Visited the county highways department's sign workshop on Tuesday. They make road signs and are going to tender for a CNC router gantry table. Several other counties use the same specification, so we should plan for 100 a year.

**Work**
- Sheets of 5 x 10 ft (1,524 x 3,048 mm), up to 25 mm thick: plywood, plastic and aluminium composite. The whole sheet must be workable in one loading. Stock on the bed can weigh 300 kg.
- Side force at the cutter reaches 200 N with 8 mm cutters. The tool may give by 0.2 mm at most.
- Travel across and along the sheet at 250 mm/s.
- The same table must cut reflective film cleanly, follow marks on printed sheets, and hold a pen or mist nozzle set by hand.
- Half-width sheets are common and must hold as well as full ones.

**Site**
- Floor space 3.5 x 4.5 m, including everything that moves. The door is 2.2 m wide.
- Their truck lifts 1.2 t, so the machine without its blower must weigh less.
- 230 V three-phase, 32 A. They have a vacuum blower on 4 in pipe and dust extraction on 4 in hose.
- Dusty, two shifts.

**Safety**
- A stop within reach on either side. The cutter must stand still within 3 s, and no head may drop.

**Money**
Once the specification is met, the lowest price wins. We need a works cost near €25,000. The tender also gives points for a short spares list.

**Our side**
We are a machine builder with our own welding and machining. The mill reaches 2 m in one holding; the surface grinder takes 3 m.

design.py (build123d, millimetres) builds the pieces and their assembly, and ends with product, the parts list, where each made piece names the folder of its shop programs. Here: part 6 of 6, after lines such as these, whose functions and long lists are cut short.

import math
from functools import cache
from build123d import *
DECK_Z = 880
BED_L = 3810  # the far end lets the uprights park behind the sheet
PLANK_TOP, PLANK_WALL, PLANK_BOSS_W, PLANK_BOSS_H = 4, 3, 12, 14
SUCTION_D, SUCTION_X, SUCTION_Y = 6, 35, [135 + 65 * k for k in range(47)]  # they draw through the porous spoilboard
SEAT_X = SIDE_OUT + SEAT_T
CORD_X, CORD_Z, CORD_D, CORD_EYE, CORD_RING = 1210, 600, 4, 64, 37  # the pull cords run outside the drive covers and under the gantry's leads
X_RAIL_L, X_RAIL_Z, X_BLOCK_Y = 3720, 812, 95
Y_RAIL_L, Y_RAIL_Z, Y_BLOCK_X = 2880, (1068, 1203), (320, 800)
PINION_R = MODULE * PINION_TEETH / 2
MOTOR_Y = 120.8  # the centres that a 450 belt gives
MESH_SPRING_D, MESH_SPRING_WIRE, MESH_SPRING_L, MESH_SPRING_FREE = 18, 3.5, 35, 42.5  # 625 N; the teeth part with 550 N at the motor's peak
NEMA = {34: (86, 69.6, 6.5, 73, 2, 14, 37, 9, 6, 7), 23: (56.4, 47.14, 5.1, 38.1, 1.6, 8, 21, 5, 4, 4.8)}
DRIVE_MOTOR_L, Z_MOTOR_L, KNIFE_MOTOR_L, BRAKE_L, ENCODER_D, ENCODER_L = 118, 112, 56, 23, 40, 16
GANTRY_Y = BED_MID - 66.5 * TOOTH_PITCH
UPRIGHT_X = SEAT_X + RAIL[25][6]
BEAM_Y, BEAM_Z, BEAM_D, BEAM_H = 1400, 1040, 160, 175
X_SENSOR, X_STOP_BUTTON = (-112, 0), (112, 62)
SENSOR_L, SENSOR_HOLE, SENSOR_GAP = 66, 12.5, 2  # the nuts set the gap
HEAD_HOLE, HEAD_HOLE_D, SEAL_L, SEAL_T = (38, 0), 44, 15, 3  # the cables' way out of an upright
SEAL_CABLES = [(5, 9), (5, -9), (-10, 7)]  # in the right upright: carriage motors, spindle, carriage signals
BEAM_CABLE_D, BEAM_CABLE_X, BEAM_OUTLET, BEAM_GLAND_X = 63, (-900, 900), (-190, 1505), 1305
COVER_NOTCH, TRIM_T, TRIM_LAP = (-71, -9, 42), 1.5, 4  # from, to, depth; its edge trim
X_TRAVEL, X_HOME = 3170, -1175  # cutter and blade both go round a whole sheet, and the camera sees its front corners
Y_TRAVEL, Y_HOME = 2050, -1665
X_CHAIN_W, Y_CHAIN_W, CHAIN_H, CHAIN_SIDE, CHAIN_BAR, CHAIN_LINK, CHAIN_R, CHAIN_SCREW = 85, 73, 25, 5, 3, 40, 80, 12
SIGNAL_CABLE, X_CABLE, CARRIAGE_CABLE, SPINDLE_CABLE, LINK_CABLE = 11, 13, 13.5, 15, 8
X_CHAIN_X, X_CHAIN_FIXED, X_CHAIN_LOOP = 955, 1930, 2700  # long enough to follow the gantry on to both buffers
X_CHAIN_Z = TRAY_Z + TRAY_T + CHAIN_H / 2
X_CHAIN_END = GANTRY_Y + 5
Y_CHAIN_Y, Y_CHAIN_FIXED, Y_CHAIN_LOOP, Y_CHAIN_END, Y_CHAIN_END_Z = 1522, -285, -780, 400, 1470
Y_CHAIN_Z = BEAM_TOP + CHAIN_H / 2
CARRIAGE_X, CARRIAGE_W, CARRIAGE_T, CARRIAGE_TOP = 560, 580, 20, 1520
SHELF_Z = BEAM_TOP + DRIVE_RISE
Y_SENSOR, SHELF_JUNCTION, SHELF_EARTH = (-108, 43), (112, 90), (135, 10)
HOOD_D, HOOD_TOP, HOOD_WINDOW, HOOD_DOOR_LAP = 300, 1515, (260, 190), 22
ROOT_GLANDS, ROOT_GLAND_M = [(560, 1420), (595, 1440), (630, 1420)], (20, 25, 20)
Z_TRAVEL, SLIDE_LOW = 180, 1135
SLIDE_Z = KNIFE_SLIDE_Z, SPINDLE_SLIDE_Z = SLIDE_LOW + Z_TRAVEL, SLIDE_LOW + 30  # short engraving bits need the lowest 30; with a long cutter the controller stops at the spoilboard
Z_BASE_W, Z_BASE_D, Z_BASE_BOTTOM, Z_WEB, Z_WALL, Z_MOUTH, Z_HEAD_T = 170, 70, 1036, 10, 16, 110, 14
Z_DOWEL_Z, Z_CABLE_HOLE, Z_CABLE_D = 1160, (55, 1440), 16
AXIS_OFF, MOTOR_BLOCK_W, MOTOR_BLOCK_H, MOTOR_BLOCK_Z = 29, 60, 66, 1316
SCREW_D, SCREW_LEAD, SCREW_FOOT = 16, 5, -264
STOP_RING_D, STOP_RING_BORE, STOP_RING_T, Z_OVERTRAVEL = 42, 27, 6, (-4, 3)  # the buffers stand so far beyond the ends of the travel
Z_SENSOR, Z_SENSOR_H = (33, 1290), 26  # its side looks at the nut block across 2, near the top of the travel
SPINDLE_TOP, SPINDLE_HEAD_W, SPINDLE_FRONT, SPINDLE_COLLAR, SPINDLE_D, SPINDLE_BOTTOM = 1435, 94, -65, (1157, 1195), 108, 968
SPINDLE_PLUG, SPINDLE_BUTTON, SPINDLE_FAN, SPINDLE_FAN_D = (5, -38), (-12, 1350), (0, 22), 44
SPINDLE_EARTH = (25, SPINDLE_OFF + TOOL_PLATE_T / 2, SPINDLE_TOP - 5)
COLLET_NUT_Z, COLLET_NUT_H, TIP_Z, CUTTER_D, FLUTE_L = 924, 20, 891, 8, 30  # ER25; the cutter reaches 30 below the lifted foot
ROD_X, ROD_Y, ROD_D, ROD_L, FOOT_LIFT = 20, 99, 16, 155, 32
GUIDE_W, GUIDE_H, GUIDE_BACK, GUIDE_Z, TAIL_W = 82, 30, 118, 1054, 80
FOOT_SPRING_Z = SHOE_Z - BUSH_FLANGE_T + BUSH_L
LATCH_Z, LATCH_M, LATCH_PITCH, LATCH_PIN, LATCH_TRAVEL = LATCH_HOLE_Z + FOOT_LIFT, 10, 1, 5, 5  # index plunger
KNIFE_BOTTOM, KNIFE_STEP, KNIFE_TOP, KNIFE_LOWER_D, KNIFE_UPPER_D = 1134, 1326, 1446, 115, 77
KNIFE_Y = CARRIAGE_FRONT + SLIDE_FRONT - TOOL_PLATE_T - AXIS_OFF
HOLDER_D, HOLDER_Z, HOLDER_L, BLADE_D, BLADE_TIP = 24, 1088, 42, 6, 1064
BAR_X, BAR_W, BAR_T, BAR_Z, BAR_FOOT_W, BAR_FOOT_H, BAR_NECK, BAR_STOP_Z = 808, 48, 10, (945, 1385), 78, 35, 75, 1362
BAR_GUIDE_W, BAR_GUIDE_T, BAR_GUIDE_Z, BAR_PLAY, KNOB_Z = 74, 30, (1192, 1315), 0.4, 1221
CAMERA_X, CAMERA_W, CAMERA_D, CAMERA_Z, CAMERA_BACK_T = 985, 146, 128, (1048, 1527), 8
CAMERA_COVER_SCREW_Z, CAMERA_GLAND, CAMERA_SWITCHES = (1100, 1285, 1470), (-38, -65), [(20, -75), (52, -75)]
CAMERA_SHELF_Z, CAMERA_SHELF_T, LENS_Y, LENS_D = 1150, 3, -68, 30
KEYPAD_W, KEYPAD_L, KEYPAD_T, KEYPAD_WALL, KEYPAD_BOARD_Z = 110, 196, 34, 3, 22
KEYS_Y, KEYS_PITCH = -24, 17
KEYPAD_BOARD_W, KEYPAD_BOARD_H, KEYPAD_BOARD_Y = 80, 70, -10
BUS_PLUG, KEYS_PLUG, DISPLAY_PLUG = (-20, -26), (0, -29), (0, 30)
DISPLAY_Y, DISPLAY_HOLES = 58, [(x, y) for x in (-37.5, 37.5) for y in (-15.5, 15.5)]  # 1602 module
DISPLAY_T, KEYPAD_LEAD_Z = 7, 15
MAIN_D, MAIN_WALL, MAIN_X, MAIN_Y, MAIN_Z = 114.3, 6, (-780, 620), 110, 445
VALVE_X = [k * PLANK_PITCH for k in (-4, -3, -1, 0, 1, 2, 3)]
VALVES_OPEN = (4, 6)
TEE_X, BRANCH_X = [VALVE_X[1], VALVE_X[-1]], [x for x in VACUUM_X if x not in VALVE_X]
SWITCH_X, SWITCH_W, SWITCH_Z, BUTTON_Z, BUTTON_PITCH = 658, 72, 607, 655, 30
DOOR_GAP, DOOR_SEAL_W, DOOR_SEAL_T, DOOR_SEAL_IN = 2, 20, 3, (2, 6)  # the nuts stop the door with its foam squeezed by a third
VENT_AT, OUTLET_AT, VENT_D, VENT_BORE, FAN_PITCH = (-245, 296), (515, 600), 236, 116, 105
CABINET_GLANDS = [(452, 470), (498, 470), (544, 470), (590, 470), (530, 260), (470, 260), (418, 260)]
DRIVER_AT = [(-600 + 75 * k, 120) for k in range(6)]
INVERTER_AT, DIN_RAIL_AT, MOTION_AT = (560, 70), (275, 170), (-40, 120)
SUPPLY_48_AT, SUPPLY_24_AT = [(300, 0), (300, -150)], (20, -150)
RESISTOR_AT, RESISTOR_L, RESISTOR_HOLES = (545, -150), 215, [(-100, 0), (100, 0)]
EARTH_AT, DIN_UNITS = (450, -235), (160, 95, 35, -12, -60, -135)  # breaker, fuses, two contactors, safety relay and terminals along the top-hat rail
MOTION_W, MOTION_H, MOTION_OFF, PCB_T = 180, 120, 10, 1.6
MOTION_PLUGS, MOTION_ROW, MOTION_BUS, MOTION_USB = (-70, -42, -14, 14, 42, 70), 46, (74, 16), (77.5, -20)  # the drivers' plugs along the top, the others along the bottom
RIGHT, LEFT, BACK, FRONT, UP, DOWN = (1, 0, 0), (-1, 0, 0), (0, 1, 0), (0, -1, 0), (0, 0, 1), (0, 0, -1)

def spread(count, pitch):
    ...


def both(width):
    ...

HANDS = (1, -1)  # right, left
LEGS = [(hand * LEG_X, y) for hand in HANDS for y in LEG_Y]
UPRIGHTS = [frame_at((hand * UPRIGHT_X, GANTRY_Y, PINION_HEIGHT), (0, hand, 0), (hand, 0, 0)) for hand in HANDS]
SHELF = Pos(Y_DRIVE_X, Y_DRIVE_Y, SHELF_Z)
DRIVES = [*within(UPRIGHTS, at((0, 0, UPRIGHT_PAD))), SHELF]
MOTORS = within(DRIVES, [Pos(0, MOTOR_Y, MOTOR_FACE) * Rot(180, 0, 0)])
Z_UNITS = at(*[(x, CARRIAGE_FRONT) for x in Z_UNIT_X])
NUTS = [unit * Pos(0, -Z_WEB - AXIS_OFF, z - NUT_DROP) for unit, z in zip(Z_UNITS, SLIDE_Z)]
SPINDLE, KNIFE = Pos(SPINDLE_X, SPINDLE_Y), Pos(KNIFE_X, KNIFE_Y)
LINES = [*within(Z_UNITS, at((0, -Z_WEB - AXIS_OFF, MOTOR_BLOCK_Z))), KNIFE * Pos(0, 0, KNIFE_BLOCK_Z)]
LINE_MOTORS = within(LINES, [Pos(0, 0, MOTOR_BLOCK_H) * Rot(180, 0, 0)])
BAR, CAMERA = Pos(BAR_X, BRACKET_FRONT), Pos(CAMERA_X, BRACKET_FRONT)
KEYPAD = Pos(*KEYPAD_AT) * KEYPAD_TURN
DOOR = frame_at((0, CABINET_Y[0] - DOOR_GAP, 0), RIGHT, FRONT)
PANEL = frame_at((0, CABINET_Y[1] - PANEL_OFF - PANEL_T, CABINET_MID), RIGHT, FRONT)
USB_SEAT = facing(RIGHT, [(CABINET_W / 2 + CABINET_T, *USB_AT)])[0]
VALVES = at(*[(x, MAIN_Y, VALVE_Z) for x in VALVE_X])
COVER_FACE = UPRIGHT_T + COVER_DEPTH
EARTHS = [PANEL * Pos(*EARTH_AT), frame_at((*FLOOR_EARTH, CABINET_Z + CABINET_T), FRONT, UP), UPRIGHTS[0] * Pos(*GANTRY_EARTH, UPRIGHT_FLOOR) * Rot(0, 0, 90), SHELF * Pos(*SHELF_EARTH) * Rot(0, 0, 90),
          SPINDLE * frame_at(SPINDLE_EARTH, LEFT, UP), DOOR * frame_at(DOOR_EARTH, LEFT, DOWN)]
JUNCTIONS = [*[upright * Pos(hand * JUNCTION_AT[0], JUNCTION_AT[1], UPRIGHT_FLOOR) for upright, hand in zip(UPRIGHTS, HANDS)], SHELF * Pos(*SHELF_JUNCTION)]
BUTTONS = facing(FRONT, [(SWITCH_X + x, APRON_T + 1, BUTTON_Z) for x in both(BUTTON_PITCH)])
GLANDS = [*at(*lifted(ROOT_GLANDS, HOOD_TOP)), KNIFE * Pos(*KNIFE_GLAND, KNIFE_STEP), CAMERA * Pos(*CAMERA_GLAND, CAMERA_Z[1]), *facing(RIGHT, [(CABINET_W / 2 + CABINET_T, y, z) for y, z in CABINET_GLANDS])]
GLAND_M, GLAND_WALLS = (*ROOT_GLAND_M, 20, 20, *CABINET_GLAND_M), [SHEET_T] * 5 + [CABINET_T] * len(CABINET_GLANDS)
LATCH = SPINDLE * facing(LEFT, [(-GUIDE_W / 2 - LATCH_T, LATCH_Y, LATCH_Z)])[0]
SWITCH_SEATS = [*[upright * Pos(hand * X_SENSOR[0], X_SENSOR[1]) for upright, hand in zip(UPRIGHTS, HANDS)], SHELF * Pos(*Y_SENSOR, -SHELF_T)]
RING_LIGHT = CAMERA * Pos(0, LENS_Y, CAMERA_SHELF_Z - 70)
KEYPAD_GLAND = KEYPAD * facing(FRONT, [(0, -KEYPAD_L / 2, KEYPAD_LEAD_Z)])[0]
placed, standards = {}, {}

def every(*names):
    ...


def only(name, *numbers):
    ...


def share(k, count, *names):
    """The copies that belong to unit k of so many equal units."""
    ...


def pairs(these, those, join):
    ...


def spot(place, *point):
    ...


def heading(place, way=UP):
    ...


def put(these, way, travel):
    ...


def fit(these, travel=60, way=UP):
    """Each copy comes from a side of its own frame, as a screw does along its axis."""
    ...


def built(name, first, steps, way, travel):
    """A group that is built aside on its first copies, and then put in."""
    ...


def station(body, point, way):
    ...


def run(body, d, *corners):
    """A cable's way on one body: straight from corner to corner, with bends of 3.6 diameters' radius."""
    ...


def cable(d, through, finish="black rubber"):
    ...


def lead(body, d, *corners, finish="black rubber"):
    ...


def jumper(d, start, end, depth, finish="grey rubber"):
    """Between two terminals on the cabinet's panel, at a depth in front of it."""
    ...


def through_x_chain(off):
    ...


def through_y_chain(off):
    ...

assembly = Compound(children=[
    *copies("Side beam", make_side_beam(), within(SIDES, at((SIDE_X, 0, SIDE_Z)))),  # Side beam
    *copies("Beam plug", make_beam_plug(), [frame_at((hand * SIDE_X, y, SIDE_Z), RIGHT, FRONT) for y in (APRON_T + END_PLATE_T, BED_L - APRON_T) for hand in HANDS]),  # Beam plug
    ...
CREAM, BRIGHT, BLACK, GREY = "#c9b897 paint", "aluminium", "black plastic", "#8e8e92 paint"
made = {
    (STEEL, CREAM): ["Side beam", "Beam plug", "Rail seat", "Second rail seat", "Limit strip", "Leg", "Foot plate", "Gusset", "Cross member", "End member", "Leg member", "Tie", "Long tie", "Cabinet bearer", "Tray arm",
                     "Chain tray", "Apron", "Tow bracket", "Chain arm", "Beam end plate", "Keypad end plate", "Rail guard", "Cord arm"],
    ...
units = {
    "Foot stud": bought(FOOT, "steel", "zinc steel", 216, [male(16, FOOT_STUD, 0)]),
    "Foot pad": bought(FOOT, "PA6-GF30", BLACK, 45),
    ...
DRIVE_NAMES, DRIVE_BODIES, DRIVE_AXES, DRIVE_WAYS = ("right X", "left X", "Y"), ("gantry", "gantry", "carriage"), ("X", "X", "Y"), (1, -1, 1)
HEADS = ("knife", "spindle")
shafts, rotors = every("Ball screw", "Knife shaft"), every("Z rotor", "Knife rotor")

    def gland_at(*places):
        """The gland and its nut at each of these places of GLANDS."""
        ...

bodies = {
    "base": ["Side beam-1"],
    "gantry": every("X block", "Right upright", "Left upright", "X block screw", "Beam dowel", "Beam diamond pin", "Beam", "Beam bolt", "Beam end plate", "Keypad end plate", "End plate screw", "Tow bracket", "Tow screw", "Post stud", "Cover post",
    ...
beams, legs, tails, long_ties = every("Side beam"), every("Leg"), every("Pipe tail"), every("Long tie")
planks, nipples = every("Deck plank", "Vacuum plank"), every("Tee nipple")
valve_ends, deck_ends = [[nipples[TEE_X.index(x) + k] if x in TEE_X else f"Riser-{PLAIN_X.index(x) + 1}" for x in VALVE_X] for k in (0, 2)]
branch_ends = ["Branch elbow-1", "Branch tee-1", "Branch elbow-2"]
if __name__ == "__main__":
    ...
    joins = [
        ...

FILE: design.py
        *[[unit, "DIN rail-1", "snap"] for unit in every("Breaker", "Contactor", "Safety relay", "Fuse holder", "Terminal row")],
        *pairs(every("Plank cap"), planks + planks[::-1], "glue"),  # bedded in sealant
        *[["Spoilboard-1", plank, "rests"] for plank in planks[1:]],
        *[[piece, "Manifold-1", "glue"] for piece in every("Pipe cap", "Pipe coupling") + tails[:7]],
        *pairs(tails, every("Coupler sleeve") * 2, "press"),
        *pairs(every("Hose clip"), every("Coupler sleeve") * 2, "clamp"),
        ["Gauge dial-1", "Gauge case-1", "glue"],  # it comes fitted in the bought gauge
        *pairs(tails[7:] + valve_ends, every("Valve body") * 2, "glue"),
        *pairs(deck_ends, every("Deck flange"), "glue"),
        *pairs(nipples, every("Reducing tee") * 2, "glue"),
        *pairs(every("Branch pipe") * 2, every("Reducing tee", "Branch tee") + branch_ends, "glue"),
        *pairs(every("Branch riser") * 2, branch_ends + every("Branch flange"), "glue"),
        *pairs(every("Beam dowel", "Beam diamond pin"), every("Right upright", "Left upright") * 2, "press"),
        *pairs(every("Right head seal", "Left head seal"), every("Right upright", "Left upright"), "press"),
        *[[bush, "Beam-1", "press"] for bush in every("Cable bush")],
        *pairs(every("Pivot bush"), every("Drive plate"), "press"),
        *pairs(every("Stop ring"), every("Nut block", "Foot block"), "glue"),
        *[[dowel, "Carriage plate-1", "press"] for dowel in every("Z dowel")],
        *pairs(every("Pinion bearing outer"), only("Bearing cartridge", 1, 1, 2, 2, 3, 3), "press"),
        *pairs(every("Pinion bearing inner"), only("Pinion shaft", 1, 1, 2, 2, 3, 3), "press"),  # k5 seats, here and at the feet, drawn without their grip
        *pairs(every("Pinion circlip", "Foot circlip"), every("Pinion shaft") + shafts, "snap"),
        *pairs(every("Foot bearing inner"), shafts, "press"),
        *pairs(every("Coupling") * 2, shafts + rotors, "clamp"),
        *[[shaft, "Foot guide-1", "press"] for shaft in every("Guide rod")],
        *pairs(every("Rod circlip"), every("Guide rod"), "snap"),
        *[[magnet, "Foot sole-1", "glue"] for magnet in every("Ring magnet")],
        *pairs(every("Ring magnet"), every("Ring screw"), "magnet"),
        ["Cutter-1", "Collet nut-1", "clamp"],
        ["Hose stub-1", "Foot shoe-1", "glue"],
        ["Keys-1", "Keypad case-1", "glue"],
        *[[magnet, *other] for magnet in every("Magnet") for other in (("Keypad cradle-1", "glue"), ("Keypad back-1", "magnet"))],
    ]

    Z_RANGES = [[SLIDE_LOW + end + over - z for end, over in zip((0, Z_TRAVEL), Z_OVERTRAVEL)] for z in SLIDE_Z]  # from buffer to buffer; the controller keeps to the travel between them
    BAR_RANGE = [-42.7, 172]
    joints = [
        {"name": "X", "type": "slide", "on": "base", "moves": "gantry", "at": [SEAT_X, GANTRY_Y, X_RAIL_Z], "axis": BACK, "range": [X_HOME, X_HOME + X_TRAVEL]},
        {"name": "Y", "type": "slide", "on": "gantry", "moves": "carriage", "at": [CARRIAGE_X, BEAM_Y, Y_RAIL_Z[0]], "axis": RIGHT, "range": [Y_HOME, Y_HOME + Y_TRAVEL]},
        *[{"name": f"{head} Z", "type": "slide", "on": "carriage", "moves": f"{head} slide", "at": spot(NUTS[k]), "axis": UP, "range": Z_RANGES[k]} for k, head in enumerate(HEADS)],
        {"name": "spindle", "type": "hinge", "on": "spindle slide", "moves": "spindle shaft", "at": spot(SPINDLE, 0, 0, SPINDLE_COLLAR[0]), "axis": DOWN},
        {"name": "knife angle", "type": "hinge", "on": "knife slide", "moves": "knife shaft", "at": spot(LINES[2]), "axis": UP},
        {"name": "foot", "type": "slide", "on": "spindle slide", "moves": "foot", "at": spot(SPINDLE, 0, ROD_Y, GUIDE_Z), "axis": UP, "range": [0, FOOT_LIFT]},
        {"name": "latch", "type": "slide", "on": "spindle slide", "moves": "latch", "at": spot(LATCH), "axis": RIGHT, "range": [0, LATCH_TRAVEL], "after": {"foot": FOOT_LIFT}, "holds_by": ["Latch body-1", "Latch pin-1"]},
        {"name": "bar", "type": "slide", "on": "carriage", "moves": "bar", "at": spot(BAR, 0, -BAR_T / 2, KNOB_Z), "axis": UP, "range": BAR_RANGE, "holds_by": ["Star knob-1", "Accessory bar-1"]},
        *[{"name": f"{head} screw", "type": "hinge", "on": "carriage", "moves": f"{head} screw", "at": spot(LINES[k]), "axis": UP} for k, head in enumerate(HEADS)],
        *[{"name": f"{name} {part}", "type": "hinge", "on": DRIVE_BODIES[k], "moves": f"{name} {part}", "at": spot(DRIVES[k], 0, y, 0), "axis": heading(DRIVES[k])} for k, name in enumerate(DRIVE_NAMES) for part, y in (("pinion", 0), ("rotor", MOTOR_Y))],
        *[{"name": f"valve {k + 1}", "type": "hinge", "on": "base", "moves": f"valve {k + 1}", "at": spot(valve), "axis": BACK, "range": [-90, 0] if k in VALVES_OPEN else [0, 90],
           "holds_by": [f"Valve body-{k + 1}", f"Valve handle-{k + 1}"]} for k, valve in enumerate(VALVES)],
    ]
    couples = [
        # Each X pinion rolls over both of its side's butted racks; the one under it is named
        *[{"follows": f"{name} pinion", "drive": DRIVE_AXES[k], "ratio": DRIVE_WAYS[k] * math.degrees(1 / PINION_R), "between": [f"Pinion shaft-{k + 1}", bar]} for (k, name), bar in zip(enumerate(DRIVE_NAMES), ("X rack-1", "X rack-4", "Y rack-1"))],
        *[{"follows": f"{name} rotor", "drive": f"{name} pinion", "between": share(k, 3, "Small pulley", "Large pulley"), "belt": f"Timing belt-{k + 1}"} for k, name in enumerate(DRIVE_NAMES)],
        *[{"follows": f"{head} screw", "drive": f"{head} Z", "ratio": -360 / SCREW_LEAD, "between": share(k, 2, "Ball screw", "Ball nut"), "unit": True} for k, head in enumerate(HEADS)],
    ]

    def belt_drive(k):
        """Built on the bench, then hung on its two sleeves."""
        name, own = DRIVE_NAMES[k], lambda *names: share(k, 3, *names)
        out, inward, toward_rack = heading(DRIVES[k]), heading(DRIVES[k], DOWN), heading(DRIVES[k], BACK)
        bearings = own("Pinion bearing outer", "Pinion bearing inner")
        return [
            *built(f"{name} drive", own("Pinion shaft"), [
                # The shaft stands on its pinion under the press. A split plate backs the first bearing's outer ring as the cartridge goes on; the second bearing is pressed by both rings at once
                *put(bearings[0::2], out, 90), *put(own("Bearing cartridge"), out, 90), *put(bearings[1::2], out, 60), *put(own("Pinion circlip"), out, 40),
                *put(own("Drive plate"), out, 60), *fit(own("Pivot bush"), 20), *fit(own("Cartridge screw")), *fit(own("Pinion key"), 20, RIGHT), *put(own("Large pulley"), out, 40), *fit(own("Large pulley screw"), 40), *put(own("Spacer"), out, 40),
                *built(f"{name} motor", own("Drive motor", "Drive rotor"), [
                    *put(own("Motor plate"), inward, 50), *fit(own("Drive motor screw"), 140), *fit(own("Motor key"), 20, RIGHT), *put(own("Small pulley"), inward, 40), *fit(own("Small pulley screw"), 30),
                    *put(own("Timing belt"), inward, 40)], out, 60),
                *fit(own("Spacer screw"), 70),
                *built(f"{name} tensioner", own("Tension bolt"), [*fit(own("Spring washer"), 80, DOWN), *fit(own("Mesh spring"), 80, DOWN), *fit(own("Spring lug"), 60, FRONT), *fit(own("Tension nut"), 30, DOWN)], toward_rack, 30)], out, 140),
            *fit(own("Pivot sleeve"), 80), *fit(own("Pivot screw", "Lug screw"), 80), *fit(own("Junction block"), 80), *fit(own("Junction screw"), 80),
        ]

    def shaft_line(k, name, first, steps, motor):
        """Support unit, motor block, coupling, motor and foot bearing go on a ball screw or on the knife's shaft."""
        own = lambda *names: share(k, 3, *names)
        foot = built(f"{name} foot", own("Foot block"), fit(only("Stop ring", k + 3), 20), DOWN, 50) if k < 2 else put(own("Foot block"), DOWN, 50)
        return built(name, first, [
            *steps, *built(f"{name} support", own("Motor block"), [*put(own("Support housing", "Support rings"), DOWN, 40), *fit(own("Support screw"), 30)], UP, 70), *put(own("Bearing nut"), UP, 60), *put(own("Coupling"), UP, 50),
            *put(motor, UP, 40), *fit(own("Small motor screw"), 160), *put(own("Foot bearing outer", "Foot bearing inner"), DOWN, 50), *put(own("Foot circlip"), DOWN, 50), *foot], FRONT, 120)

    def z_unit(k):
        own = lambda *names: share(k, 2, *names)
        return [
            *built(f"{HEADS[k]} Z unit", own("Z base"), [
                *fit(own("Z switch"), 80), *fit(own("Z switch screw"), 90),
                *shaft_line(k, f"{HEADS[k]} Z screw", own("Ball screw", "Ball nut"), [*put(own("Nut block"), UP, 300), *put(own("Ball nut screw"), DOWN, 240), *fit(only("Stop ring", k + 1), 300)], own("Z motor", "Z rotor", "Z brake")),
                *fit(own("Z line screw")), *fit(own("Z rail")), *fit(own("Z rail screw"))], FRONT, 100),
            *fit(own("Z base screw"), 120), *put(own("Z block"), UP, 480), *put(own("Z slide"), FRONT, 60), *fit(own("Z block screw", "Nut block screw")), *put(own("Z cover"), FRONT, 100), *fit(own("Z cover screw")),
        ]

    def with_switch(k, name, way, travel):
        nuts = share(k, 3, "Switch nut")
        return built(name.lower(), every(name), [*fit(share(k, 3, "Home switch"), 130), *fit(nuts[:1], 60, DOWN), *fit(nuts[1:], 80)], way, travel)

    def buffers(axis):
        rubbers, sleeves = every(f"{axis} buffer"), every(f"{axis} buffer sleeve")
        return [step for k, place in enumerate(placed[f"{axis} buffer"]) for step in put([rubbers[k], sleeves[k]], heading(place), 40)] + fit(every(f"{axis} buffer screw"))

    def earth_on(number):
        return fit(only("Earth tag", number), 30) + fit(only("Earth screw", number), 30)

    def gland_in(k):
        body, nut = gland_at(k)
        return fit([body], 30) + fit([nut], 20, DOWN)

    def by_doorway(these, inward, rise=0):
        """Into the cabinet from the front, past the jamb."""
        return [{"put": these, "path": [[0, 0, rise]] * bool(rise) + [[60 * k for k in inward], [0, -700, 0]]}]

    def branch(k, *planks):
        """Cemented on the bench, then into its flanges from below."""
        steps = [step for j in planks for step in (*put(only("Branch pipe", j + 1), RIGHT, 40), *put([branch_ends[j]], RIGHT, 40), *put(only("Branch riser", j + 1), UP, 40))]
        return built(f"branch {k + 1}", only("Reducing tee", k + 1), steps + put([nipples[k]], DOWN, 40) + put([nipples[k + 2]], UP, 40), DOWN, 60)

    order = [
        # Base
        {"put": beams[:1]}, *put(only("Beam plug", 1), FRONT, 30), *put(only("Beam plug", 3), BACK, 30), *put(every("Cross member", "End member") + legs[:3], LEFT, 60), *put(every("Leg member", "Tie"), LEFT, 60),
        *put(long_ties[:2], RIGHT, 120), *put(every("Cabinet bearer"), LEFT, 60), *put(legs[3:], LEFT, 60), *put(long_ties[2:], LEFT, 120), *put(beams[1:], LEFT, 60), *put(only("Beam plug", 2), FRONT, 30), *put(only("Beam plug", 4), BACK, 30),
        *fit(every("Rail seat", "Gusset"), 120, RIGHT), *fit(every("Second rail seat"), 120, RIGHT), *put(only("Limit strip", 1, 3), RIGHT, 30), *put(only("Limit strip", 2), LEFT, 30),
        *put(every("Tray arm"), RIGHT, 60), *put(every("Foot plate"), DOWN, 30),
        *[step for k in range(len(LEGS)) for step in built(f"levelling foot {k + 1}", share(k, 6, "Foot stud", "Foot pad"), fit(share(k, 6, "Foot lock nut"), 110), DOWN, 90)],
        # Cabinet
        *built("cabinet", ["Cabinet shell-1"], [*put(["Cabinet vent side-1"], LEFT, 30), *put(["Cabinet gland side-1"], RIGHT, 30), *put(every("Cabinet jamb"), FRONT, 30),
                                                *fit(every("Door nut", "Door pin"), 20, DOWN), *put(every("Panel standoff"), BACK, 30)], FRONT, 700),
        *by_doorway(only("Cabinet screw", 1, 2), RIGHT, 60), *by_doorway(only("Cabinet screw", 3, 4), LEFT, 60),
        *[step for k in range(5, len(GLANDS)) for step in (*fit(gland_at(k)[:1], 30), *by_doorway(gland_at(k)[1:], LEFT))],
        *fit(every("USB socket"), 30), *by_doorway(every("USB socket nut"), LEFT), *fit(every("Air outlet"), 40), *fit(every("Outlet screw"), 40), *by_doorway(every("Outlet nut"), RIGHT),
        *built("panel", ["Mounting panel-1"], [
            *fit(every("Stepper driver", "Inverter", "Braking resistor", "Motor supply", "Control supply", "DIN rail", "Board standoff"), 180), *fit(every("Driver screw", "Motor supply screw", "Control supply screw", "DIN rail screw"), 180), *earth_on(1),
            *put(every("Breaker", "Contactor", "Safety relay", "Fuse holder", "Terminal row"), FRONT, 130), *fit(every("Motion board")), *fit(every("Board screw"))], FRONT, 650),
        *fit(every("Panel screw"), 350), *earth_on(2),
        {"group": "door", "steps": [
            {"put": ["Cabinet door-1"]}, *put(["Air inlet-1"], FRONT, 40), *fit(every("Fan screw"), 80), *put(every("Fan frame", "Fan rotor"), BACK, 60), *fit(every("Fan nut", "Door handle"), 30), *fit(every("Handle screw"), 30),
            *fit(["Door earth screw-1"], 30), *fit(["Earth tag-6"], 30), *fit(["Door earth nut-1"], 30), *put(["Door seal-1"], BACK, 60)]},
        {"put": ["@door"], "path": [[0, -DOOR_SEAL_T, 0], [0, 0, 7], [0, -350, 0]]}, *fit(every("Door screw"), 30),
        # Guides of the X axis, and the deck
        *fit(every("X rail")), *fit(every("X rail screw")), *fit(only("X rack", 1, 4)), *fit(only("X rack", 2, 3)), *fit(every("X rack screw")),
        *built("tray", ["Chain tray-1"], fit(every("Tray nut"), 20), RIGHT, 150), *fit(every("Tray screw")),
        *put(every("Deck plank", "Vacuum plank", "Edge strip"), UP, 60), *fit(every("Plank screw", "Strip screw"), 140), *fit(every("Plank cap"), 20),
        *put(every("Flange gasket", "Branch gasket"), DOWN, 120), *put(every("Deck flange", "Branch flange"), DOWN, 120), *fit(every("Flange washer"), 120), *fit(every("Flange screw", "Branch screw"), 120),
        *put(every("Riser"), DOWN, 60), *branch(0, 0), *branch(1, 1, 2), *[step for k in range(7) for step in put(share(k, 7, "Valve body", "Valve handle"), DOWN, 60)],
        *put(tails[7:], DOWN, 60), *put(every("Coupler sleeve"), DOWN, 40), *put(every("Hose clip")[7:], DOWN, 60), *put(every("Hose clip")[:7], DOWN, 40),
        *built("manifold", ["Manifold-1"], [*put(["Manifold hanger-1"], LEFT, 70), *put(["Manifold hanger-2"], RIGHT, 70), *put(["Pipe cap-1"], RIGHT, 70), *put(["Pipe coupling-1"], LEFT, 70),
                                            *put(tails[:7], UP, 40), *put(every("Gauge case", "Gauge dial"), UP, 30)], DOWN, 140),
        *[{"put": share(k, 2, "Manifold screw"), "path": [[0, 150, 0], [0, 0, -140], [x, 0, 0]]} for k, x in enumerate(both(1000))],
        *put(every("Button bracket", "Manifold guard"), DOWN, 60), *fit(every("Hanger screw"), 420), *fit(every("Push button")), *fit(every("Push button nut"), 50, DOWN),
        *fit(every("Apron")), *fit(every("Apron screw")),
        # Gantry
        *fit(["Chain end-1"]), *fit(only("Chain screw", 1, 2)),
        *put(every("X block"), FRONT, 1760), *buffers("X"),
        *with_switch(0, "Right upright", RIGHT, 100), *with_switch(1, "Left upright", LEFT, 100), *fit(every("X block screw"), 100), *put(["Tow bracket-1"], RIGHT, 150), *fit(every("Tow screw") + ["Chain end-2"], 30), *fit(only("Chain screw", 3, 4), 50),
        *fit(every("Rail guard"), 30), *fit(every("Rail guard screw", "Right head seal", "Left head seal"), 30),
        *put(every("Beam dowel", "Beam diamond pin"), UP, 30), *put(["Beam-1"], UP, 60), *fit(every("Beam bolt"), 220), *fit(every("Cable bush") + ["Cable gland-8"], 30), *belt_drive(0), *belt_drive(1), *earth_on(3),
        *fit(every("Post stud"), 80), *fit(every("Cover post"), 80),
        *[step for k, side in enumerate(("Right", "Left")) for step in built(f"{side.lower()} cover", [f"{side} drive cover-1"], [
            *put(share(k, 2, "Stop button", "Stop mushroom"), heading(UPRIGHTS[k]), 70), *fit(share(k, 2, "Stop button nut"), 130, DOWN), *fit(every("Edge trim")[k:])], heading(UPRIGHTS[k]), 150)],
        *fit(every("Drive cover screw")), *put(["Beam end plate-1"], LEFT, 30), *built("end plate", ["Keypad end plate-1"], fit(every("Cradle nut"), 20), RIGHT, 30), *fit(every("End plate screw"), 80),
        # Carriage
        *fit(every("Y rail", "Y rack")), *fit(every("Y rail screw", "Y rack screw", "Home flag")), *put(every("Y block"), RIGHT, 1100), *buffers("Y"),
        *put(["Carriage plate-1"], FRONT, 60), *fit(every("Y block screw")), *with_switch(2, "Drive shelf", UP, 300), *fit(every("Shelf screw")), *belt_drive(2), *earth_on(4),
        *put(["Chain arm-1"], BACK, 60), *fit(every("Chain arm screw"), 200), *fit(every("Y chain end")), *fit(only("Chain screw", 5, 6, 7, 8), 40),
        *built("hood", ["Drive hood-1"], [*fit(every("Hood nut", "Hood grommet"), 20), *gland_in(0), *gland_in(1), *gland_in(2)], UP, 300), *fit(every("Hood screw", "Hood door"), 30), *fit(every("Hood door screw"), 30),
        *fit(every("Z dowel"), 30), *z_unit(0), *z_unit(1),
        # Heads
        *built("knife head", ["Knife plate-1"], [
            *shaft_line(2, "knife shaft", ["Knife shaft-1"], [], every("Knife motor", "Knife rotor", "Knife encoder")), *fit(every("Knife line screw")), *put(["Blade holder-1"], DOWN, 40), *put(["Blade-1"], DOWN, 50), *fit(every("Holder screw"), 30)], FRONT, 100),
        *fit(share(0, 2, "Tool screw"), 100), *built("knife cover", ["Knife lower cover-1"], gland_in(3), FRONT, 130), *put(["Knife upper cover-1"], UP, 140), *fit(every("Knife cover screw"), 30),
        *built("spindle head", ["Spindle plate-1"], [
            *built("foot guide", ["Foot guide-1"], put(every("Guide rod"), DOWN, 40), BACK, 40), *fit(every("Guide screw")), *put(every("Spindle body", "Spindle collar", "Spindle button", "Spindle rotor"), FRONT, 60),
            *fit(every("Spindle screw")), *put(every("Foot spring"), DOWN, 140),
            *built("foot", ["Foot shoe-1"], [
                *put(every("Ball bush"), DOWN, 80), *fit(every("Bush screw"), 30), *put(["Foot sole-1"], DOWN, 30), *fit(every("Sole screw")), *put(every("Ring magnet"), DOWN, 20), *put(["Hose stub-1"], UP, 40)], DOWN, 120),
            *put(every("Rod circlip"), DOWN, 20), *put(["Latch bracket-1"], LEFT, 30), *fit(every("Latch screw"), 30), *put(every("Latch body", "Latch pin"), LEFT, 30),
            *put(["Collet nut-1"], DOWN, 50), *put(["Cutter-1"], DOWN, 50), *built("ring", ["Foot ring-1"], fit(every("Ring screw"), 20), DOWN, 50)], FRONT, 150),
        *fit(share(1, 2, "Tool screw"), 160), *earth_on(5),
        *put(["Side bracket-1"], FRONT, 60), *fit(every("Bracket screw")), *put(["Accessory bar-1"], FRONT, 60), *put(["Bar guide-1"], FRONT, 60), *fit(every("Bar guide screw", "Star knob", "Bar stop screw")),
        *put(["Camera back-1"], FRONT, 60), *fit(every("Camera back screw")),
        *built("camera", ["Camera shelf-1"], [*put(["Camera-1"], UP, 110), *fit(every("Camera screw"), 90), *put(["Ring light-1"], DOWN, 40), *fit(["Ring light screw-1"], 40)], FRONT, 60), *fit(every("Camera shelf screw"), 120),
        *built("camera cover", ["Camera cover-1"], [*gland_in(4), *put(every("Toggle switch"), DOWN, 40), *fit(every("Toggle nut"), 30)], FRONT, 150), *fit(every("Camera cover screw"), 30),
        # Keypad and spoilboard
        *put(["Keypad cradle-1"], RIGHT, 100), *fit(every("Cradle screw"), 80), *fit(every("Magnet"), 30),
        *built("keypad", ["Keypad case-1"], [
            *fit(["Keys-1", "Keypad gland-1"], 30), *fit(["Keypad gland nut-1"], 15, DOWN), *fit(["Display-1"], 40, DOWN), *fit(["Keypad board-1"], 40), *fit(every("Display screw", "Keypad board screw"), 40),
            *fit(["Keypad back-1"], 30, DOWN), *fit(every("Keypad screw"), 30)], heading(KEYPAD), 60),
        *put(["Spoilboard-1"], FRONT, 3200),
        # Pull cords
        *put(only("Cord arm", 1, 2), FRONT, 60), *put(only("Cord arm", 3, 4), BACK, 60), *fit(every("Cord arm screw")), *fit(every("Cord switch", "Ring bolt")), *fit(every("Cord switch screw")),
    ]

    # Supply: 230 V three-phase with earth, 4 mm2, from a lockable disconnect on the wall to the 32 A breaker. Behind two contactors in series: the inverter (17 A, spindle 12 A) with
    # its braking resistor and, on 10 A fuses, two 48 V 12.5 A supplies, each for three 7.2 A drivers (right X, left X and Y at 6 A; knife Z and spindle Z at 4.2 A; knife angle at
    # 2.8 A). Ahead of them, on 2 A fuses: the 24 V 6.5 A supply for the motion board, safety relay, contactor coils, the cabinet's fan, the spindle's fan and lamp, both Z brakes, five
    # home switches, the knife's encoder, camera, ring light and keypad (5 V from its own regulator); the 24 V that goes out through the chains passes the row's 2 A fuse terminal.
    # The motion board gives step and direction to the drivers and speed to the inverter, switches the brakes and the blower's starter, and reads the home switches, the encoder's
    # index, the two buttons, the keypad and one fault loop: the spindle's thermal switch and the six drivers' alarm contacts in series, so that no X motor runs on alone. Programs
    # come over USB. The X and Y switches are limits too: both X switches are on at the front end, the right one alone at the far end.
    # Both stop buttons and both pull-cord switches are in series on the safety relay. Its instant contacts halt the steps, close the Z brakes and give the inverter its fast stop, which brakes the spindle in 2 s;
    # after 3 s its delayed contacts open the inverter's safe torque off and drop both contactors. One front button resets it, if both mirror contacts are shut; the other works the blower.
    # Four cables go through the X chain, each power cable with an earth core: spindle (4 x 2.5 mm2, a pair for the thermal switch and a pair for fan and lamp), carriage motors
    # (18 x 0.75), X motors (9 x 1.5) and signals (25 x 0.25); the first two and the carriage's signals go on through the beam and the Y chain. The spindle's earth core ends on its body, and a lead from there earths the spindle plate.
    # The blower, its starter and the dust hose stand apart. Their leads and the camera's video lead are left out, and each junction block and terminal row has more ways than drawn
    rail_u, rail_v = DIN_RAIL_AT
    row = lambda k, side: (rail_u + DIN_UNITS[5] + 11 * (k - 4), rail_v + 25 * side, 33.6)
    breaker, fuse, contactor, second, relay = [lambda k, side, u=u, v=v, w=w: (rail_u + u + 11 * k, rail_v + v * side, w) for u, v, w in zip(DIN_UNITS, (35.5, 33, 33, 33, 42.5), (52.5, 43.4, 61.6, 61.6, 78.4))]
    supply_48 = lambda k, way: (SUPPLY_48_AT[k][0] + 104.5, SUPPLY_48_AT[k][1] + 9.5 * way, 25.5)
    supply_24 = lambda way: (SUPPLY_24_AT[0] + 71.5, SUPPLY_24_AT[1] + 9.5 * way, 20)
    driver = lambda k, v: (DRIVER_AT[k][0] - 10, DRIVER_AT[k][1] + v, 109)
    board = lambda u, v: (MOTION_AT[0] + u, MOTION_AT[1] + v, MOTION_OFF + PCB_T + 5)  # in the mouth of a socket
    socket = lambda k: board(MOTION_PLUGS[k], -MOTION_ROW)
    usb = board(MOTION_W / 2, MOTION_USB[1])
    on_keypad = lambda plug, z=KEYPAD_BOARD_Z - PCB_T: spot(KEYPAD, -plug[0], KEYPAD_BOARD_Y + plug[1], z)
    inverter = lambda u: (INVERTER_AT[0] + u, INVERTER_AT[1] - 90, 160)
    junction = lambda k, x, y, z=18: spot(JUNCTIONS[k], x, y, z)
    mains, button_lead, cord_lead = GLANDS[9:]
    to_cord = lambda hand, x, y, off: [(hand * x, y, 722), (hand * x, off, 722), (hand * 1120, off, 620), (hand * (CORD_X - 20), off, 620)]  # under the side beam, then along the arm
    X_CABLES = (SIGNAL_CABLE, X_CABLE, CARRIAGE_CABLE, SPINDLE_CABLE)
    side_by_side = lambda k, gap: sum(X_CABLES[:k]) + X_CABLES[k] / 2 + gap * (k + 1)
    in_notch = lambda k: GANTRY_Y + COVER_NOTCH[1] - TRIM_T - side_by_side(k, 1)

    def earth(k, body, *corners, d=4):
        return lead(body, d, spot(EARTHS[k], 17, 0, 2.8), spot(EARTHS[k], 35, 0, 2.8), *corners, finish="#6fae3a rubber")

    def to_gantry(k, terminal, depth):
        """From a terminal on the panel through gland k, the tray and the X chain to the notch in the right cover. The chain has room left for an air line and a video lead."""
        (y, z), d, off, low, top = CABINET_GLANDS[k], X_CABLES[k], X_CHAIN_W / 2 - CHAIN_SIDE - side_by_side(k, 2), 375 - 16 * k, X_CHAIN_Z + 2 * CHAIN_R
        ahead, x, turn = spot(PANEL, *terminal[:2], depth), X_CHAIN_X + off, in_notch(k)
        return [*run("base", d, spot(PANEL, *terminal), ahead, (*ahead[:2], low), (650, y, low), (650, y, z), (x, y, z), (x, y + 120, z), (x, y + 320, X_CHAIN_Z), (x, X_CHAIN_FIXED, X_CHAIN_Z)),
                *through_x_chain(off), *run("gantry", d, (x, X_CHAIN_END + 15, top), (x, turn, top), (1058, turn, top), (1058, turn, 660))]

    def to_junction(k, x, y):
        turn, end = in_notch(k), junction(0, x, y)
        return run("gantry", X_CABLES[k], (1058, turn, 665), (1058, turn, 700), (1058, end[1], 790), (1058, *end[1:]), end)

    def into_beam(dx, dy, dz, hand=1, inside=1498):
        """Corners from under an upright's head, through its seal and the back of the beam."""
        x, z = hand * (UPRIGHT_X + HEAD_HOLE[0]) + dx, BEAM_Z + BEAM_H / 2 + dz
        return [(x, GANTRY_Y + dy, 992), (x, GANTRY_Y + dy, z), (hand * BEAM_CABLE_X[1] + dx, GANTRY_Y + dy, z), (hand * BEAM_CABLE_X[1] + dx, inside + dy, z)]

    def to_carriage(k, d, start, dz, off):
        beam, rise = into_beam(*SEAL_CABLES[k], dz), (BEAM_OUTLET[0] + 10, BEAM_OUTLET[1] + 0.75 * off)
        return [*run("gantry", d, *start, *beam, (*rise, beam[-1][2]), (*rise, Y_CHAIN_Z), (Y_CHAIN_FIXED, Y_CHAIN_Y + off, Y_CHAIN_Z)), *through_y_chain(off)]

    def past_motor(k, x):
        turn = in_notch(k)
        return [(1058, turn, 665), (1058, turn, 700), (x, GANTRY_Y + 64, 800), (x, GANTRY_Y + 64, 925)]

    def arch(k, peak, body, end):
        """From the hood's gland k over the carriage, and down on a head."""
        root = spot(GLANDS[k], 0, 0, GLAND_M[k] + 6)
        return [station("carriage", root, UP), station("carriage", peak, (end[0] - root[0], end[1] - root[1], 0)), station(body, end, DOWN)]

    knife_top, plug, camera_top = spot(GLANDS[3], 0, 0, 26), spot(SPINDLE, *SPINDLE_PLUG, SPINDLE_TOP + 22), spot(GLANDS[4], 0, 0, 26)
    arches = [arch(0, (608, 1320, 1755), "knife slide", knife_top), arch(1, (678, 1315, 1780), "spindle slide", plug), arch(2, (820, 1345, 1715), "carriage", camera_top)]
    under_root = lambda k, z: [(*ROOT_GLANDS[k], z), (*ROOT_GLANDS[k], HOOD_TOP + 20)]
    in_hood = lambda off: (Y_CHAIN_END - 15, Y_CHAIN_Y + off, Y_CHAIN_END_Z)
    knife_socket, y_socket = spot(LINE_MOTORS[2], NEMA[23][0] / 2 + 8, 0, 10 - KNIFE_MOTOR_L), spot(MOTORS[2], NEMA[34][0] / 2 + 8, 0, 10 - DRIVE_MOTOR_L)
    camera_plug, switches = spot(CAMERA, 0, LENS_Y, CAMERA_SHELF_Z + 74), [spot(CAMERA, x, y, CAMERA_Z[1] - 14) for x, y in CAMERA_SWITCHES]
    cables = [
        *[cable(CHAIN_H, through(off), BLACK) for through, width in ((through_x_chain, X_CHAIN_W), (through_y_chain, Y_CHAIN_W)) for off in spread(4, (width - CHAIN_H) / 3)],
        # In the cabinet
        lead("base", 14, (500, 3960, 7), (500, 900, 7), (860, 700, 7), (880, mains.position.Y, 120), spot(mains, 0, 0, 163), spot(mains, 0, 0, -200), spot(PANEL, row(7, -1)[0], 30, 260), spot(PANEL, *row(7, -1)[:2], 260), spot(PANEL, *row(7, -1))),
        earth(0, "base", spot(EARTHS[0], 35, 0, 75), spot(PANEL, *row(6, -1)[:2], 75), spot(PANEL, *row(6, -1))),
        earth(1, "base", spot(PANEL, row(5, -1)[0], -275, 85), spot(PANEL, *row(5, -1)[:2], 85), spot(PANEL, *row(5, -1))),
        earth(5, "base", spot(EARTHS[5], 100, 0, 70), spot(PANEL, 380, -120, 280), spot(PANEL, *row(3, -1)[:2], 280), spot(PANEL, *row(3, -1))),
        lead("base", 5, spot(USB_SEAT, 0, 0, -18), spot(USB_SEAT, 0, 0, -60), spot(PANEL, 600, -150, 105), spot(PANEL, usb[0] + 80, -100, 105), spot(PANEL, usb[0] + 80, usb[1], 105),
             spot(PANEL, usb[0] + 80, *usb[1:]), spot(PANEL, *usb)),
        jumper(10, row(7, 1), breaker(1.5, 1), 150),
        jumper(8, breaker(0.5, -1), contactor(-1.5, -1), 125), jumper(5, breaker(-0.5, -1), fuse(1.5, -1), 100), jumper(5, fuse(1.5, 1), supply_24(3), 140), jumper(8, contactor(1.5, 1), second(1.5, 1), 120),
        jumper(9, second(1.5, -1), inverter(-40), 215), jumper(6, inverter(50), (RESISTOR_AT[0] + 70, RESISTOR_AT[1], 30), 190), jumper(5, relay(-1.5, 1), inverter(-25), 250),
        jumper(6, second(0.5, -1), fuse(-1.5, 1), 110), *[jumper(6, fuse(k - 2.5, -1), supply_48(k, 3), 150 + 10 * k) for k in range(2)],
        *[jumper(5, supply_48(k // 3, k % 3 - 3), driver(k, -48), 150 + 6 * k, "red rubber") for k in range(6)],
        *[jumper(6, driver(k, -22), row(k, 1), 190 + 7 * k) for k in range(6)],
        *[jumper(4, board(MOTION_PLUGS[k], MOTION_ROW), driver(k, 32), 128 + 5 * k) for k in range(6)],
        jumper(4, supply_24(-3), socket(0), 60, "red rubber"), jumper(4, supply_24(-2), relay(-0.5, -1), 135, "red rubber"), jumper(4, relay(-0.5, 1), row(8, 1), 135),
        jumper(5, relay(0.5, 1), contactor(-0.5, 1), 140), jumper(5, relay(1.5, 1), second(-0.5, 1), 115), jumper(4, supply_24(1), row(0, -1), 170, "red rubber"), jumper(5, inverter(15), row(2, -1), 265),
        jumper(3, row(2, -1), driver(0, 48), 240), *[jumper(3, driver(k, 48), driver(k + 1, 48), 122) for k in range(5)], jumper(3, driver(5, 48), socket(3), 165),
        jumper(4, relay(0.5, -1), socket(1), 128), jumper(3, relay(0, -1), socket(5), 142), jumper(4, board(MOTION_BUS[0], MOTION_BUS[1] + 2), inverter(-10), 235), jumper(5, socket(2), row(6, 1), 112), jumper(6, socket(3), row(6.5, 1), 100), jumper(5, socket(4), row(7.6, 1), 88),
        *[lead("base", 2, spot(PANEL, *supply_24(k)), spot(PANEL, *supply_24(k)[:2], 299), *[spot(DOOR, VENT_AT[0] + x, VENT_AT[1] + 3 * k, -19) for x in (100, 59)], finish=finish) for k, finish in ((-1, "red rubber"), (0, "black rubber"))],
        lead("base", 6, spot(PANEL, *socket(5)), spot(PANEL, *socket(5)[:2], 152), spot(PANEL, *socket(5)[:1], -190, 152), spot(button_lead, 0, 0, 125), (842, 230, 260), (842, 230, BUTTON_Z),
             (SWITCH_X + BUTTON_PITCH / 2, 230, BUTTON_Z), spot(BUTTONS[1], 0, 0, -34)),
        lead("base", 2, *[spot(BUTTONS[k], 0, 0, z) for k, z in ((1, -34), (1, -50), (0, -50), (0, -34))]),
        # The pull cords, without their end loops, and the leads of their switches: to the right one, and on behind the cabinet to the left one
        *[lead("base", CORD_D, (hand * CORD_X, CORD_EYE, CORD_Z), (hand * CORD_X, BED_L - CORD_RING, CORD_Z), finish="red plastic") for hand in HANDS],
        lead("base", 5, spot(PANEL, *relay(1.5, -1)), spot(PANEL, *relay(1.5, -1)[:2], 204), spot(PANEL, 660, relay(1.5, -1)[1], 204), spot(PANEL, 660, -190, 204), spot(cord_lead, 0, 0, 145),
             (862, 180, 260), *to_cord(1, 862, 180, 16)),
        lead("base", 5, *to_cord(1, 905, 180, 28)[::-1], (905, 180, 240), (905, 648, 240), (-880, 648, 240), (-880, 230, 240), *to_cord(-1, 880, 230, 16)),
        # Through the X chain
        cable(SIGNAL_CABLE, to_gantry(0, row(8, -1), 240) + to_junction(0, 5, 12)),
        cable(X_CABLE, to_gantry(1, row(1, -1), 225) + to_junction(1, -5, -12)),
        cable(CARRIAGE_CABLE, to_gantry(2, row(4, -1), 205) + to_carriage(0, CARRIAGE_CABLE, past_motor(2, 1075), 9, 18)
              + run("carriage", CARRIAGE_CABLE, in_hood(18), (450, Y_CHAIN_Y + 18, Y_CHAIN_END_Z), (*junction(2, 0, 12)[:2], Y_CHAIN_END_Z), junction(2, 0, 12))),
        cable(SPINDLE_CABLE, to_gantry(3, inverter(30), 225) + to_carriage(1, SPINDLE_CABLE, past_motor(3, 1092), -9, -18)
              + run("carriage", SPINDLE_CABLE, in_hood(-18), (490, Y_CHAIN_Y - 18, Y_CHAIN_END_Z), *under_root(1, Y_CHAIN_END_Z - 8)) + arches[1]),
        # On the gantry
        earth(2, "gantry", spot(EARTHS[2], 35, 0, 45), junction(0, 5, 7, 45), junction(0, 5, 7), d=3),
        cable(LINK_CABLE, to_carriage(2, LINK_CABLE, [junction(0, -5, 17), junction(0, -5, 17, 50), (1020, GANTRY_Y + 60, 950)], -7, 0)
              + run("carriage", LINK_CABLE, in_hood(0), (*junction(2, 0, -2)[:2], Y_CHAIN_END_Z), junction(2, 0, -2))),

        lead("gantry", LINK_CABLE, junction(0, 5, 2), junction(0, 5, 2, 120), (1098, GANTRY_Y + 62, 745), (1074, GANTRY_Y - 24, 700), (1074, GANTRY_Y - 24, 590), (1160, GANTRY_Y - 24, 590), (1215, GANTRY_Y - 20, 720),
             (1268, GANTRY_Y + 10, 875), (BEAM_GLAND_X, GANTRY_Y + 45, 1000), *[(BEAM_GLAND_X, y, BEAM_Z + BEAM_H / 2) for y in (GANTRY_Y + 45, 1460)], *into_beam(0, 0, 0, -1, 1460)[::-1],
             (-1042, GANTRY_Y + 78, 950), junction(1, 0, 12, 62), junction(1, 0, 12)),
        lead("gantry", 6, junction(0, -5, 2), junction(0, -5, 2, 130), spot(MOTORS[0], 90, 0, 10 - DRIVE_MOTOR_L), spot(MOTORS[0], NEMA[34][0] / 2 + 8, 0, 10 - DRIVE_MOTOR_L)),
        lead("gantry", 6, junction(1, 0, 0), junction(1, 0, 0, 110), spot(UPRIGHTS[1], -70, 50, 120), spot(UPRIGHTS[1], 85, 50, 120), spot(MOTORS[1], 85, 0, 10 - DRIVE_MOTOR_L), spot(MOTORS[1], NEMA[34][0] / 2 + 8, 0, 10 - DRIVE_MOTOR_L)),
        *[lead("gantry", 4, junction(k, 5, -17), junction(k, 5, -17, 90), spot(UPRIGHTS[k], hand * X_STOP_BUTTON[0], X_STOP_BUTTON[1], 100), spot(UPRIGHTS[k], hand * X_STOP_BUTTON[0], X_STOP_BUTTON[1], COVER_FACE - 47)) for k, hand in enumerate(HANDS)],
        *[lead("gantry", 4, junction(k, -5, -7), junction(k, -5, -7, 55), spot(UPRIGHTS[k], hand * 80, 55, 65), spot(SWITCH_SEATS[k], 0, 0, 65), spot(placed["Home switch"][k], 0, 0, SENSOR_L + 6)) for k, hand in enumerate(HANDS)],
        cable(6, run("gantry", 6, junction(0, 5, -7), junction(0, 5, -7, 105), (1085, GANTRY_Y + 70, 760), (1072, GANTRY_Y - 40, 700), (1072, GANTRY_Y - 40, 595), (1150, GANTRY_Y - 40, 595), (1200, GANTRY_Y - 45, 700), (1225, GANTRY_Y - 50, 810))
              + [station("gantry", (1262, 1530, 800), (0.3, 0, -1)), station("gantry", (1338, 1510, 330), (0.1, 0, -1)), station("gantry", (1363, 1500, 296), RIGHT), station("gantry", (1384, 1495, 340), UP),
                 station("gantry", (1409, 1470, 817), (0.1, 0, 1))] + run("gantry", 6, spot(KEYPAD_GLAND, 0, 0, 25), spot(KEYPAD, 0, KEYPAD_BOARD_Y - 68, KEYPAD_LEAD_Z), on_keypad((BUS_PLUG[0], BUS_PLUG[1] - 18), 10), on_keypad(BUS_PLUG))),
        lead("gantry", 1, spot(KEYPAD, 0, KEYS_Y - 39, KEYPAD_T + 0.6), spot(KEYPAD, 0, KEYS_Y - 44, KEYPAD_T + 0.6), spot(KEYPAD, 0, KEYS_Y - 44, 19), on_keypad(KEYS_PLUG, 19)),
        lead("gantry", 1, on_keypad(DISPLAY_PLUG), on_keypad(DISPLAY_PLUG, 12), *[spot(KEYPAD, 0, DISPLAY_Y - 14, z) for z in (12, 22.4)], finish="grey rubber"),
        # On the carriage
        earth(3, "carriage", spot(EARTHS[3], 35, 0, 45), junction(2, 5, 2, 45), junction(2, 5, 2), d=3),
        earth(4, "spindle slide", *[spot(SPINDLE, x, y, SPINDLE_TOP + 8) for x, y in ((-32, SPINDLE_EARTH[1]), (-32, SPINDLE_PLUG[1]), (SPINDLE_PLUG[0] - 13, SPINDLE_PLUG[1]))], d=3),
        lead("spindle slide", 4, *[spot(SPINDLE, SPINDLE_PLUG[0], y, SPINDLE_TOP + 8) for y in (SPINDLE_PLUG[1] + 13, SPINDLE_FAN[1] - SPINDLE_FAN_D / 2 + 1)]),
        lead("knife slide", 2, *[spot(LINE_MOTORS[2], x, 0, -KNIFE_MOTOR_L - ENCODER_L / 2) for x in (ENCODER_D / 2, 50)], spot(LINE_MOTORS[2], 50, 0, 10 - KNIFE_MOTOR_L), knife_socket),
        lead("carriage", 6, junction(2, -5, 17), (*junction(2, -5, 17)[:2], y_socket[2]), (665, *y_socket[1:]), y_socket),
        lead("carriage", 4, junction(2, -5, -17), junction(2, -5, -17, 75), (650, 1475, SHELF_Z + 75), spot(SHELF, *Y_SENSOR, 75), spot(placed["Home switch"][2], 0, 0, SENSOR_L + 6)),
        *[lead("carriage", 5, junction(2, 5, 5 * k - 12), (*junction(2, 5, 5 * k - 12)[:2], Z_CABLE_HOLE[1] - 40 + 10 * k), spot(unit, Z_CABLE_HOLE[0], 60, Z_CABLE_HOLE[1] + 3), spot(unit, Z_CABLE_HOLE[0], -Z_WEB - AXIS_OFF, Z_CABLE_HOLE[1] + 3),
               spot(LINE_MOTORS[k], Z_CABLE_HOLE[0], 0, 10 - Z_MOTOR_L), spot(LINE_MOTORS[k], NEMA[23][0] / 2 + 8, 0, 10 - Z_MOTOR_L)) for k, unit in enumerate(Z_UNITS)],
        *[lead("carriage", 3, junction(2, 5, 5 * k + 12), (*junction(2, 5, 5 * k + 12)[:2], Z_CABLE_HOLE[1] - 60 + 10 * k), spot(unit, Z_CABLE_HOLE[0], 50, Z_CABLE_HOLE[1] - 3), spot(unit, Z_CABLE_HOLE[0], -Z_WEB - 14, Z_CABLE_HOLE[1] - 3),
               spot(unit, Z_SENSOR[0] + 4, -Z_WEB - 6, Z_SENSOR[1] + 50), spot(unit, Z_SENSOR[0] + 4, -Z_WEB - 6, Z_SENSOR[1] + 16)) for k, unit in enumerate(Z_UNITS)],
        cable(8, run("carriage", 8, junction(2, -5, -12), junction(2, -5, -12, 100), *under_root(0, 1420)) + arches[0]
              + run("knife slide", 8, spot(GLANDS[3], 0, 0, 20), spot(GLANDS[3], 0, 0, -48), (knife_socket[0] + 28, knife_top[1] - 8, KNIFE_STEP - 48), (knife_socket[0] + 28, KNIFE_Y, KNIFE_STEP - 48), (knife_socket[0] + 28, *knife_socket[1:]), knife_socket)),
        cable(8, run("carriage", 8, junction(2, 5, -17), junction(2, 5, -17, 130), *under_root(2, 1450)) + arches[2]
              + run("carriage", 8, spot(GLANDS[4], 0, 0, 20), spot(GLANDS[4], 0, 0, -90), (*camera_plug[:2], camera_plug[2] + 70), camera_plug)),
        *[lead("carriage", 2, camera_plug, (*camera_plug[:2], camera_plug[2] + 30), (*switch[:2], switch[2] - 60), switch) for switch in switches],
        lead("carriage", 2, switches[1], (*switches[1][:2], CAMERA_SHELF_Z - 30), spot(RING_LIGHT, 32, 0, 30), spot(RING_LIGHT, 32, 0, 14)),
        # Conduits over the three arches. The line to the accessory bar takes shop air for a mist nozzle; only its last length is drawn
        *[cable(d, through, BLACK) for d, through in zip((14, 21, 16), arches)],
        cable(6, run("carriage", 6, (660, 1385, HOOD_TOP), (660, 1385, 1546), (816, 1335, 1546), (816, 1335, 1500)) + [station("bar", spot(BAR, 8, -BAR_T / 2, BAR_Z[1]), DOWN)], BLACK),
    ]

    product = {
        "name": "CNC router gantry table, 5 x 10 ft",
        "yearly": 100,
        "pieces": {**{name: {"folder": name.lower().replace(" ", "_"), "material": material, "finish": finish} for (material, finish), names in made.items() for name in names}, **standards, **units},
        "bodies": bodies,
        "joins": joins,
        "joints": joints,
        "couples": couples,
        "stops": [
            *[{"joint": f"{head} Z", "at": Z_RANGES[k][1], "between": [f"Stop ring-{k + 1}", f"Support housing-{k + 1}"]} for k, head in enumerate(HEADS)],
            *[{"joint": f"{head} Z", "at": Z_RANGES[k][0], "between": [f"Ball nut screw-{4 * k + 1}", f"Stop ring-{k + 3}"]} for k, head in enumerate(HEADS)],
            {"joint": "foot", "at": 0, "between": ["Rod circlip-1", "Ball bush-1"]}, {"joint": "foot", "at": FOOT_LIFT, "between": ["Foot shoe-1", "Spindle plate-1"]},
            {"joint": "bar", "at": BAR_RANGE[0], "between": ["Bar stop screw-1", "Bar guide-1"]}, {"joint": "bar", "at": BAR_RANGE[1], "between": ["Accessory bar-1", "Bar guide-1"]},
        ],
        "followers": [{"joint": "foot", "between": ["Foot ring-1", "Spoilboard-1"], "toward": -1}],
        "springs": [
            *[{"copy": copy, "from": ["foot", spot(place)], "to": ["spindle slide", spot(place, 0, 0, GUIDE_Z - FOOT_SPRING_Z)]} for copy, place in zip(every("Foot spring"), placed["Foot spring"])],
            *[{"copy": copy, "from": [body, spot(place)], "to": [body, spot(place, 0, 0, MESH_SPRING_L)]} for copy, place, body in zip(every("Mesh spring"), placed["Mesh spring"], DRIVE_BODIES)],
        ],
        "drives": [
            {"joint": "X", "by": ["Drive motor-1", "Drive rotor-1"], "rated": 540, "peak": 1500, "speed": 250},  # the left side has the same drive again, and steps with this one
            {"joint": "Y", "by": ["Drive motor-3", "Drive rotor-3"], "rated": 540, "peak": 1500, "speed": 250},
            *[{"joint": f"{head} Z", "by": share(k, 2, "Z motor", "Z rotor"), "rated": 1100, "peak": 3000, "speed": 67, "brake": True} for k, head in enumerate(HEADS)],
            {"joint": "knife angle", "by": ["Knife motor-1", "Knife rotor-1"], "rated": 0.6, "peak": 1.2, "speed": 720},
            {"joint": "spindle", "by": ["Spindle body-1", "Spindle rotor-1"], "rated": 1.9, "peak": 2.8, "speed": 108000},
        ],
        "tools": [{"on": "Cutter-1", "at": spot(SPINDLE, 0, 0, TIP_Z), "payload_kg": 1}, {"on": "Blade-1", "at": spot(KNIFE, 0, 0, BLADE_TIP), "payload_kg": 0.2}],
        "cables": cables,
        "order": order,
        "show": [
            {"move": {"spindle Z": 100, "valve 1": 90, "valve 2": 90}, "seconds": 0.6},
            {"move": {"X": -900, "Y": -1100, "spindle": 720}, "seconds": 1.4},
            {"move": {"spindle Z": -4, "spindle": 1440}, "seconds": 0.6},
            {"move": {"X": 700, "spindle": 3600}, "seconds": 1.4, "steady": True},
            {"move": {"Y": 0, "spindle": 5040}, "seconds": 1, "steady": True},
            {"move": {"spindle Z": 100, "knife Z": -177, "knife angle": 90}, "seconds": 0.7},
            {"move": {"X": 0}, "seconds": 0.8},
            {"move": {"spindle Z": 0, "knife Z": 0, "knife angle": 0}, "seconds": 0.6},
        ],
        "carries": [{"on": ["Spoilboard-1"], "newtons": 3000}],
        "spec": {
            "grams": 1105000,  # an estimate, without the blower
            "volts": 230,
            "watts": 5500,
            "flows": [{"of": "air", "bar": 0.3, "in": [x + SUCTION_X, SUCTION_Y[0], DECK_Z - PLANK_TOP / 2], "out": [MAIN_X[0] - 40, MAIN_Y, MAIN_Z], "open": {valve: 0}, "shut": {valve: -90}}
                      for x, valve in ((VALVE_X[4], "valve 5"), (BRANCH_X[-1], "valve 7"))],
        },
    }
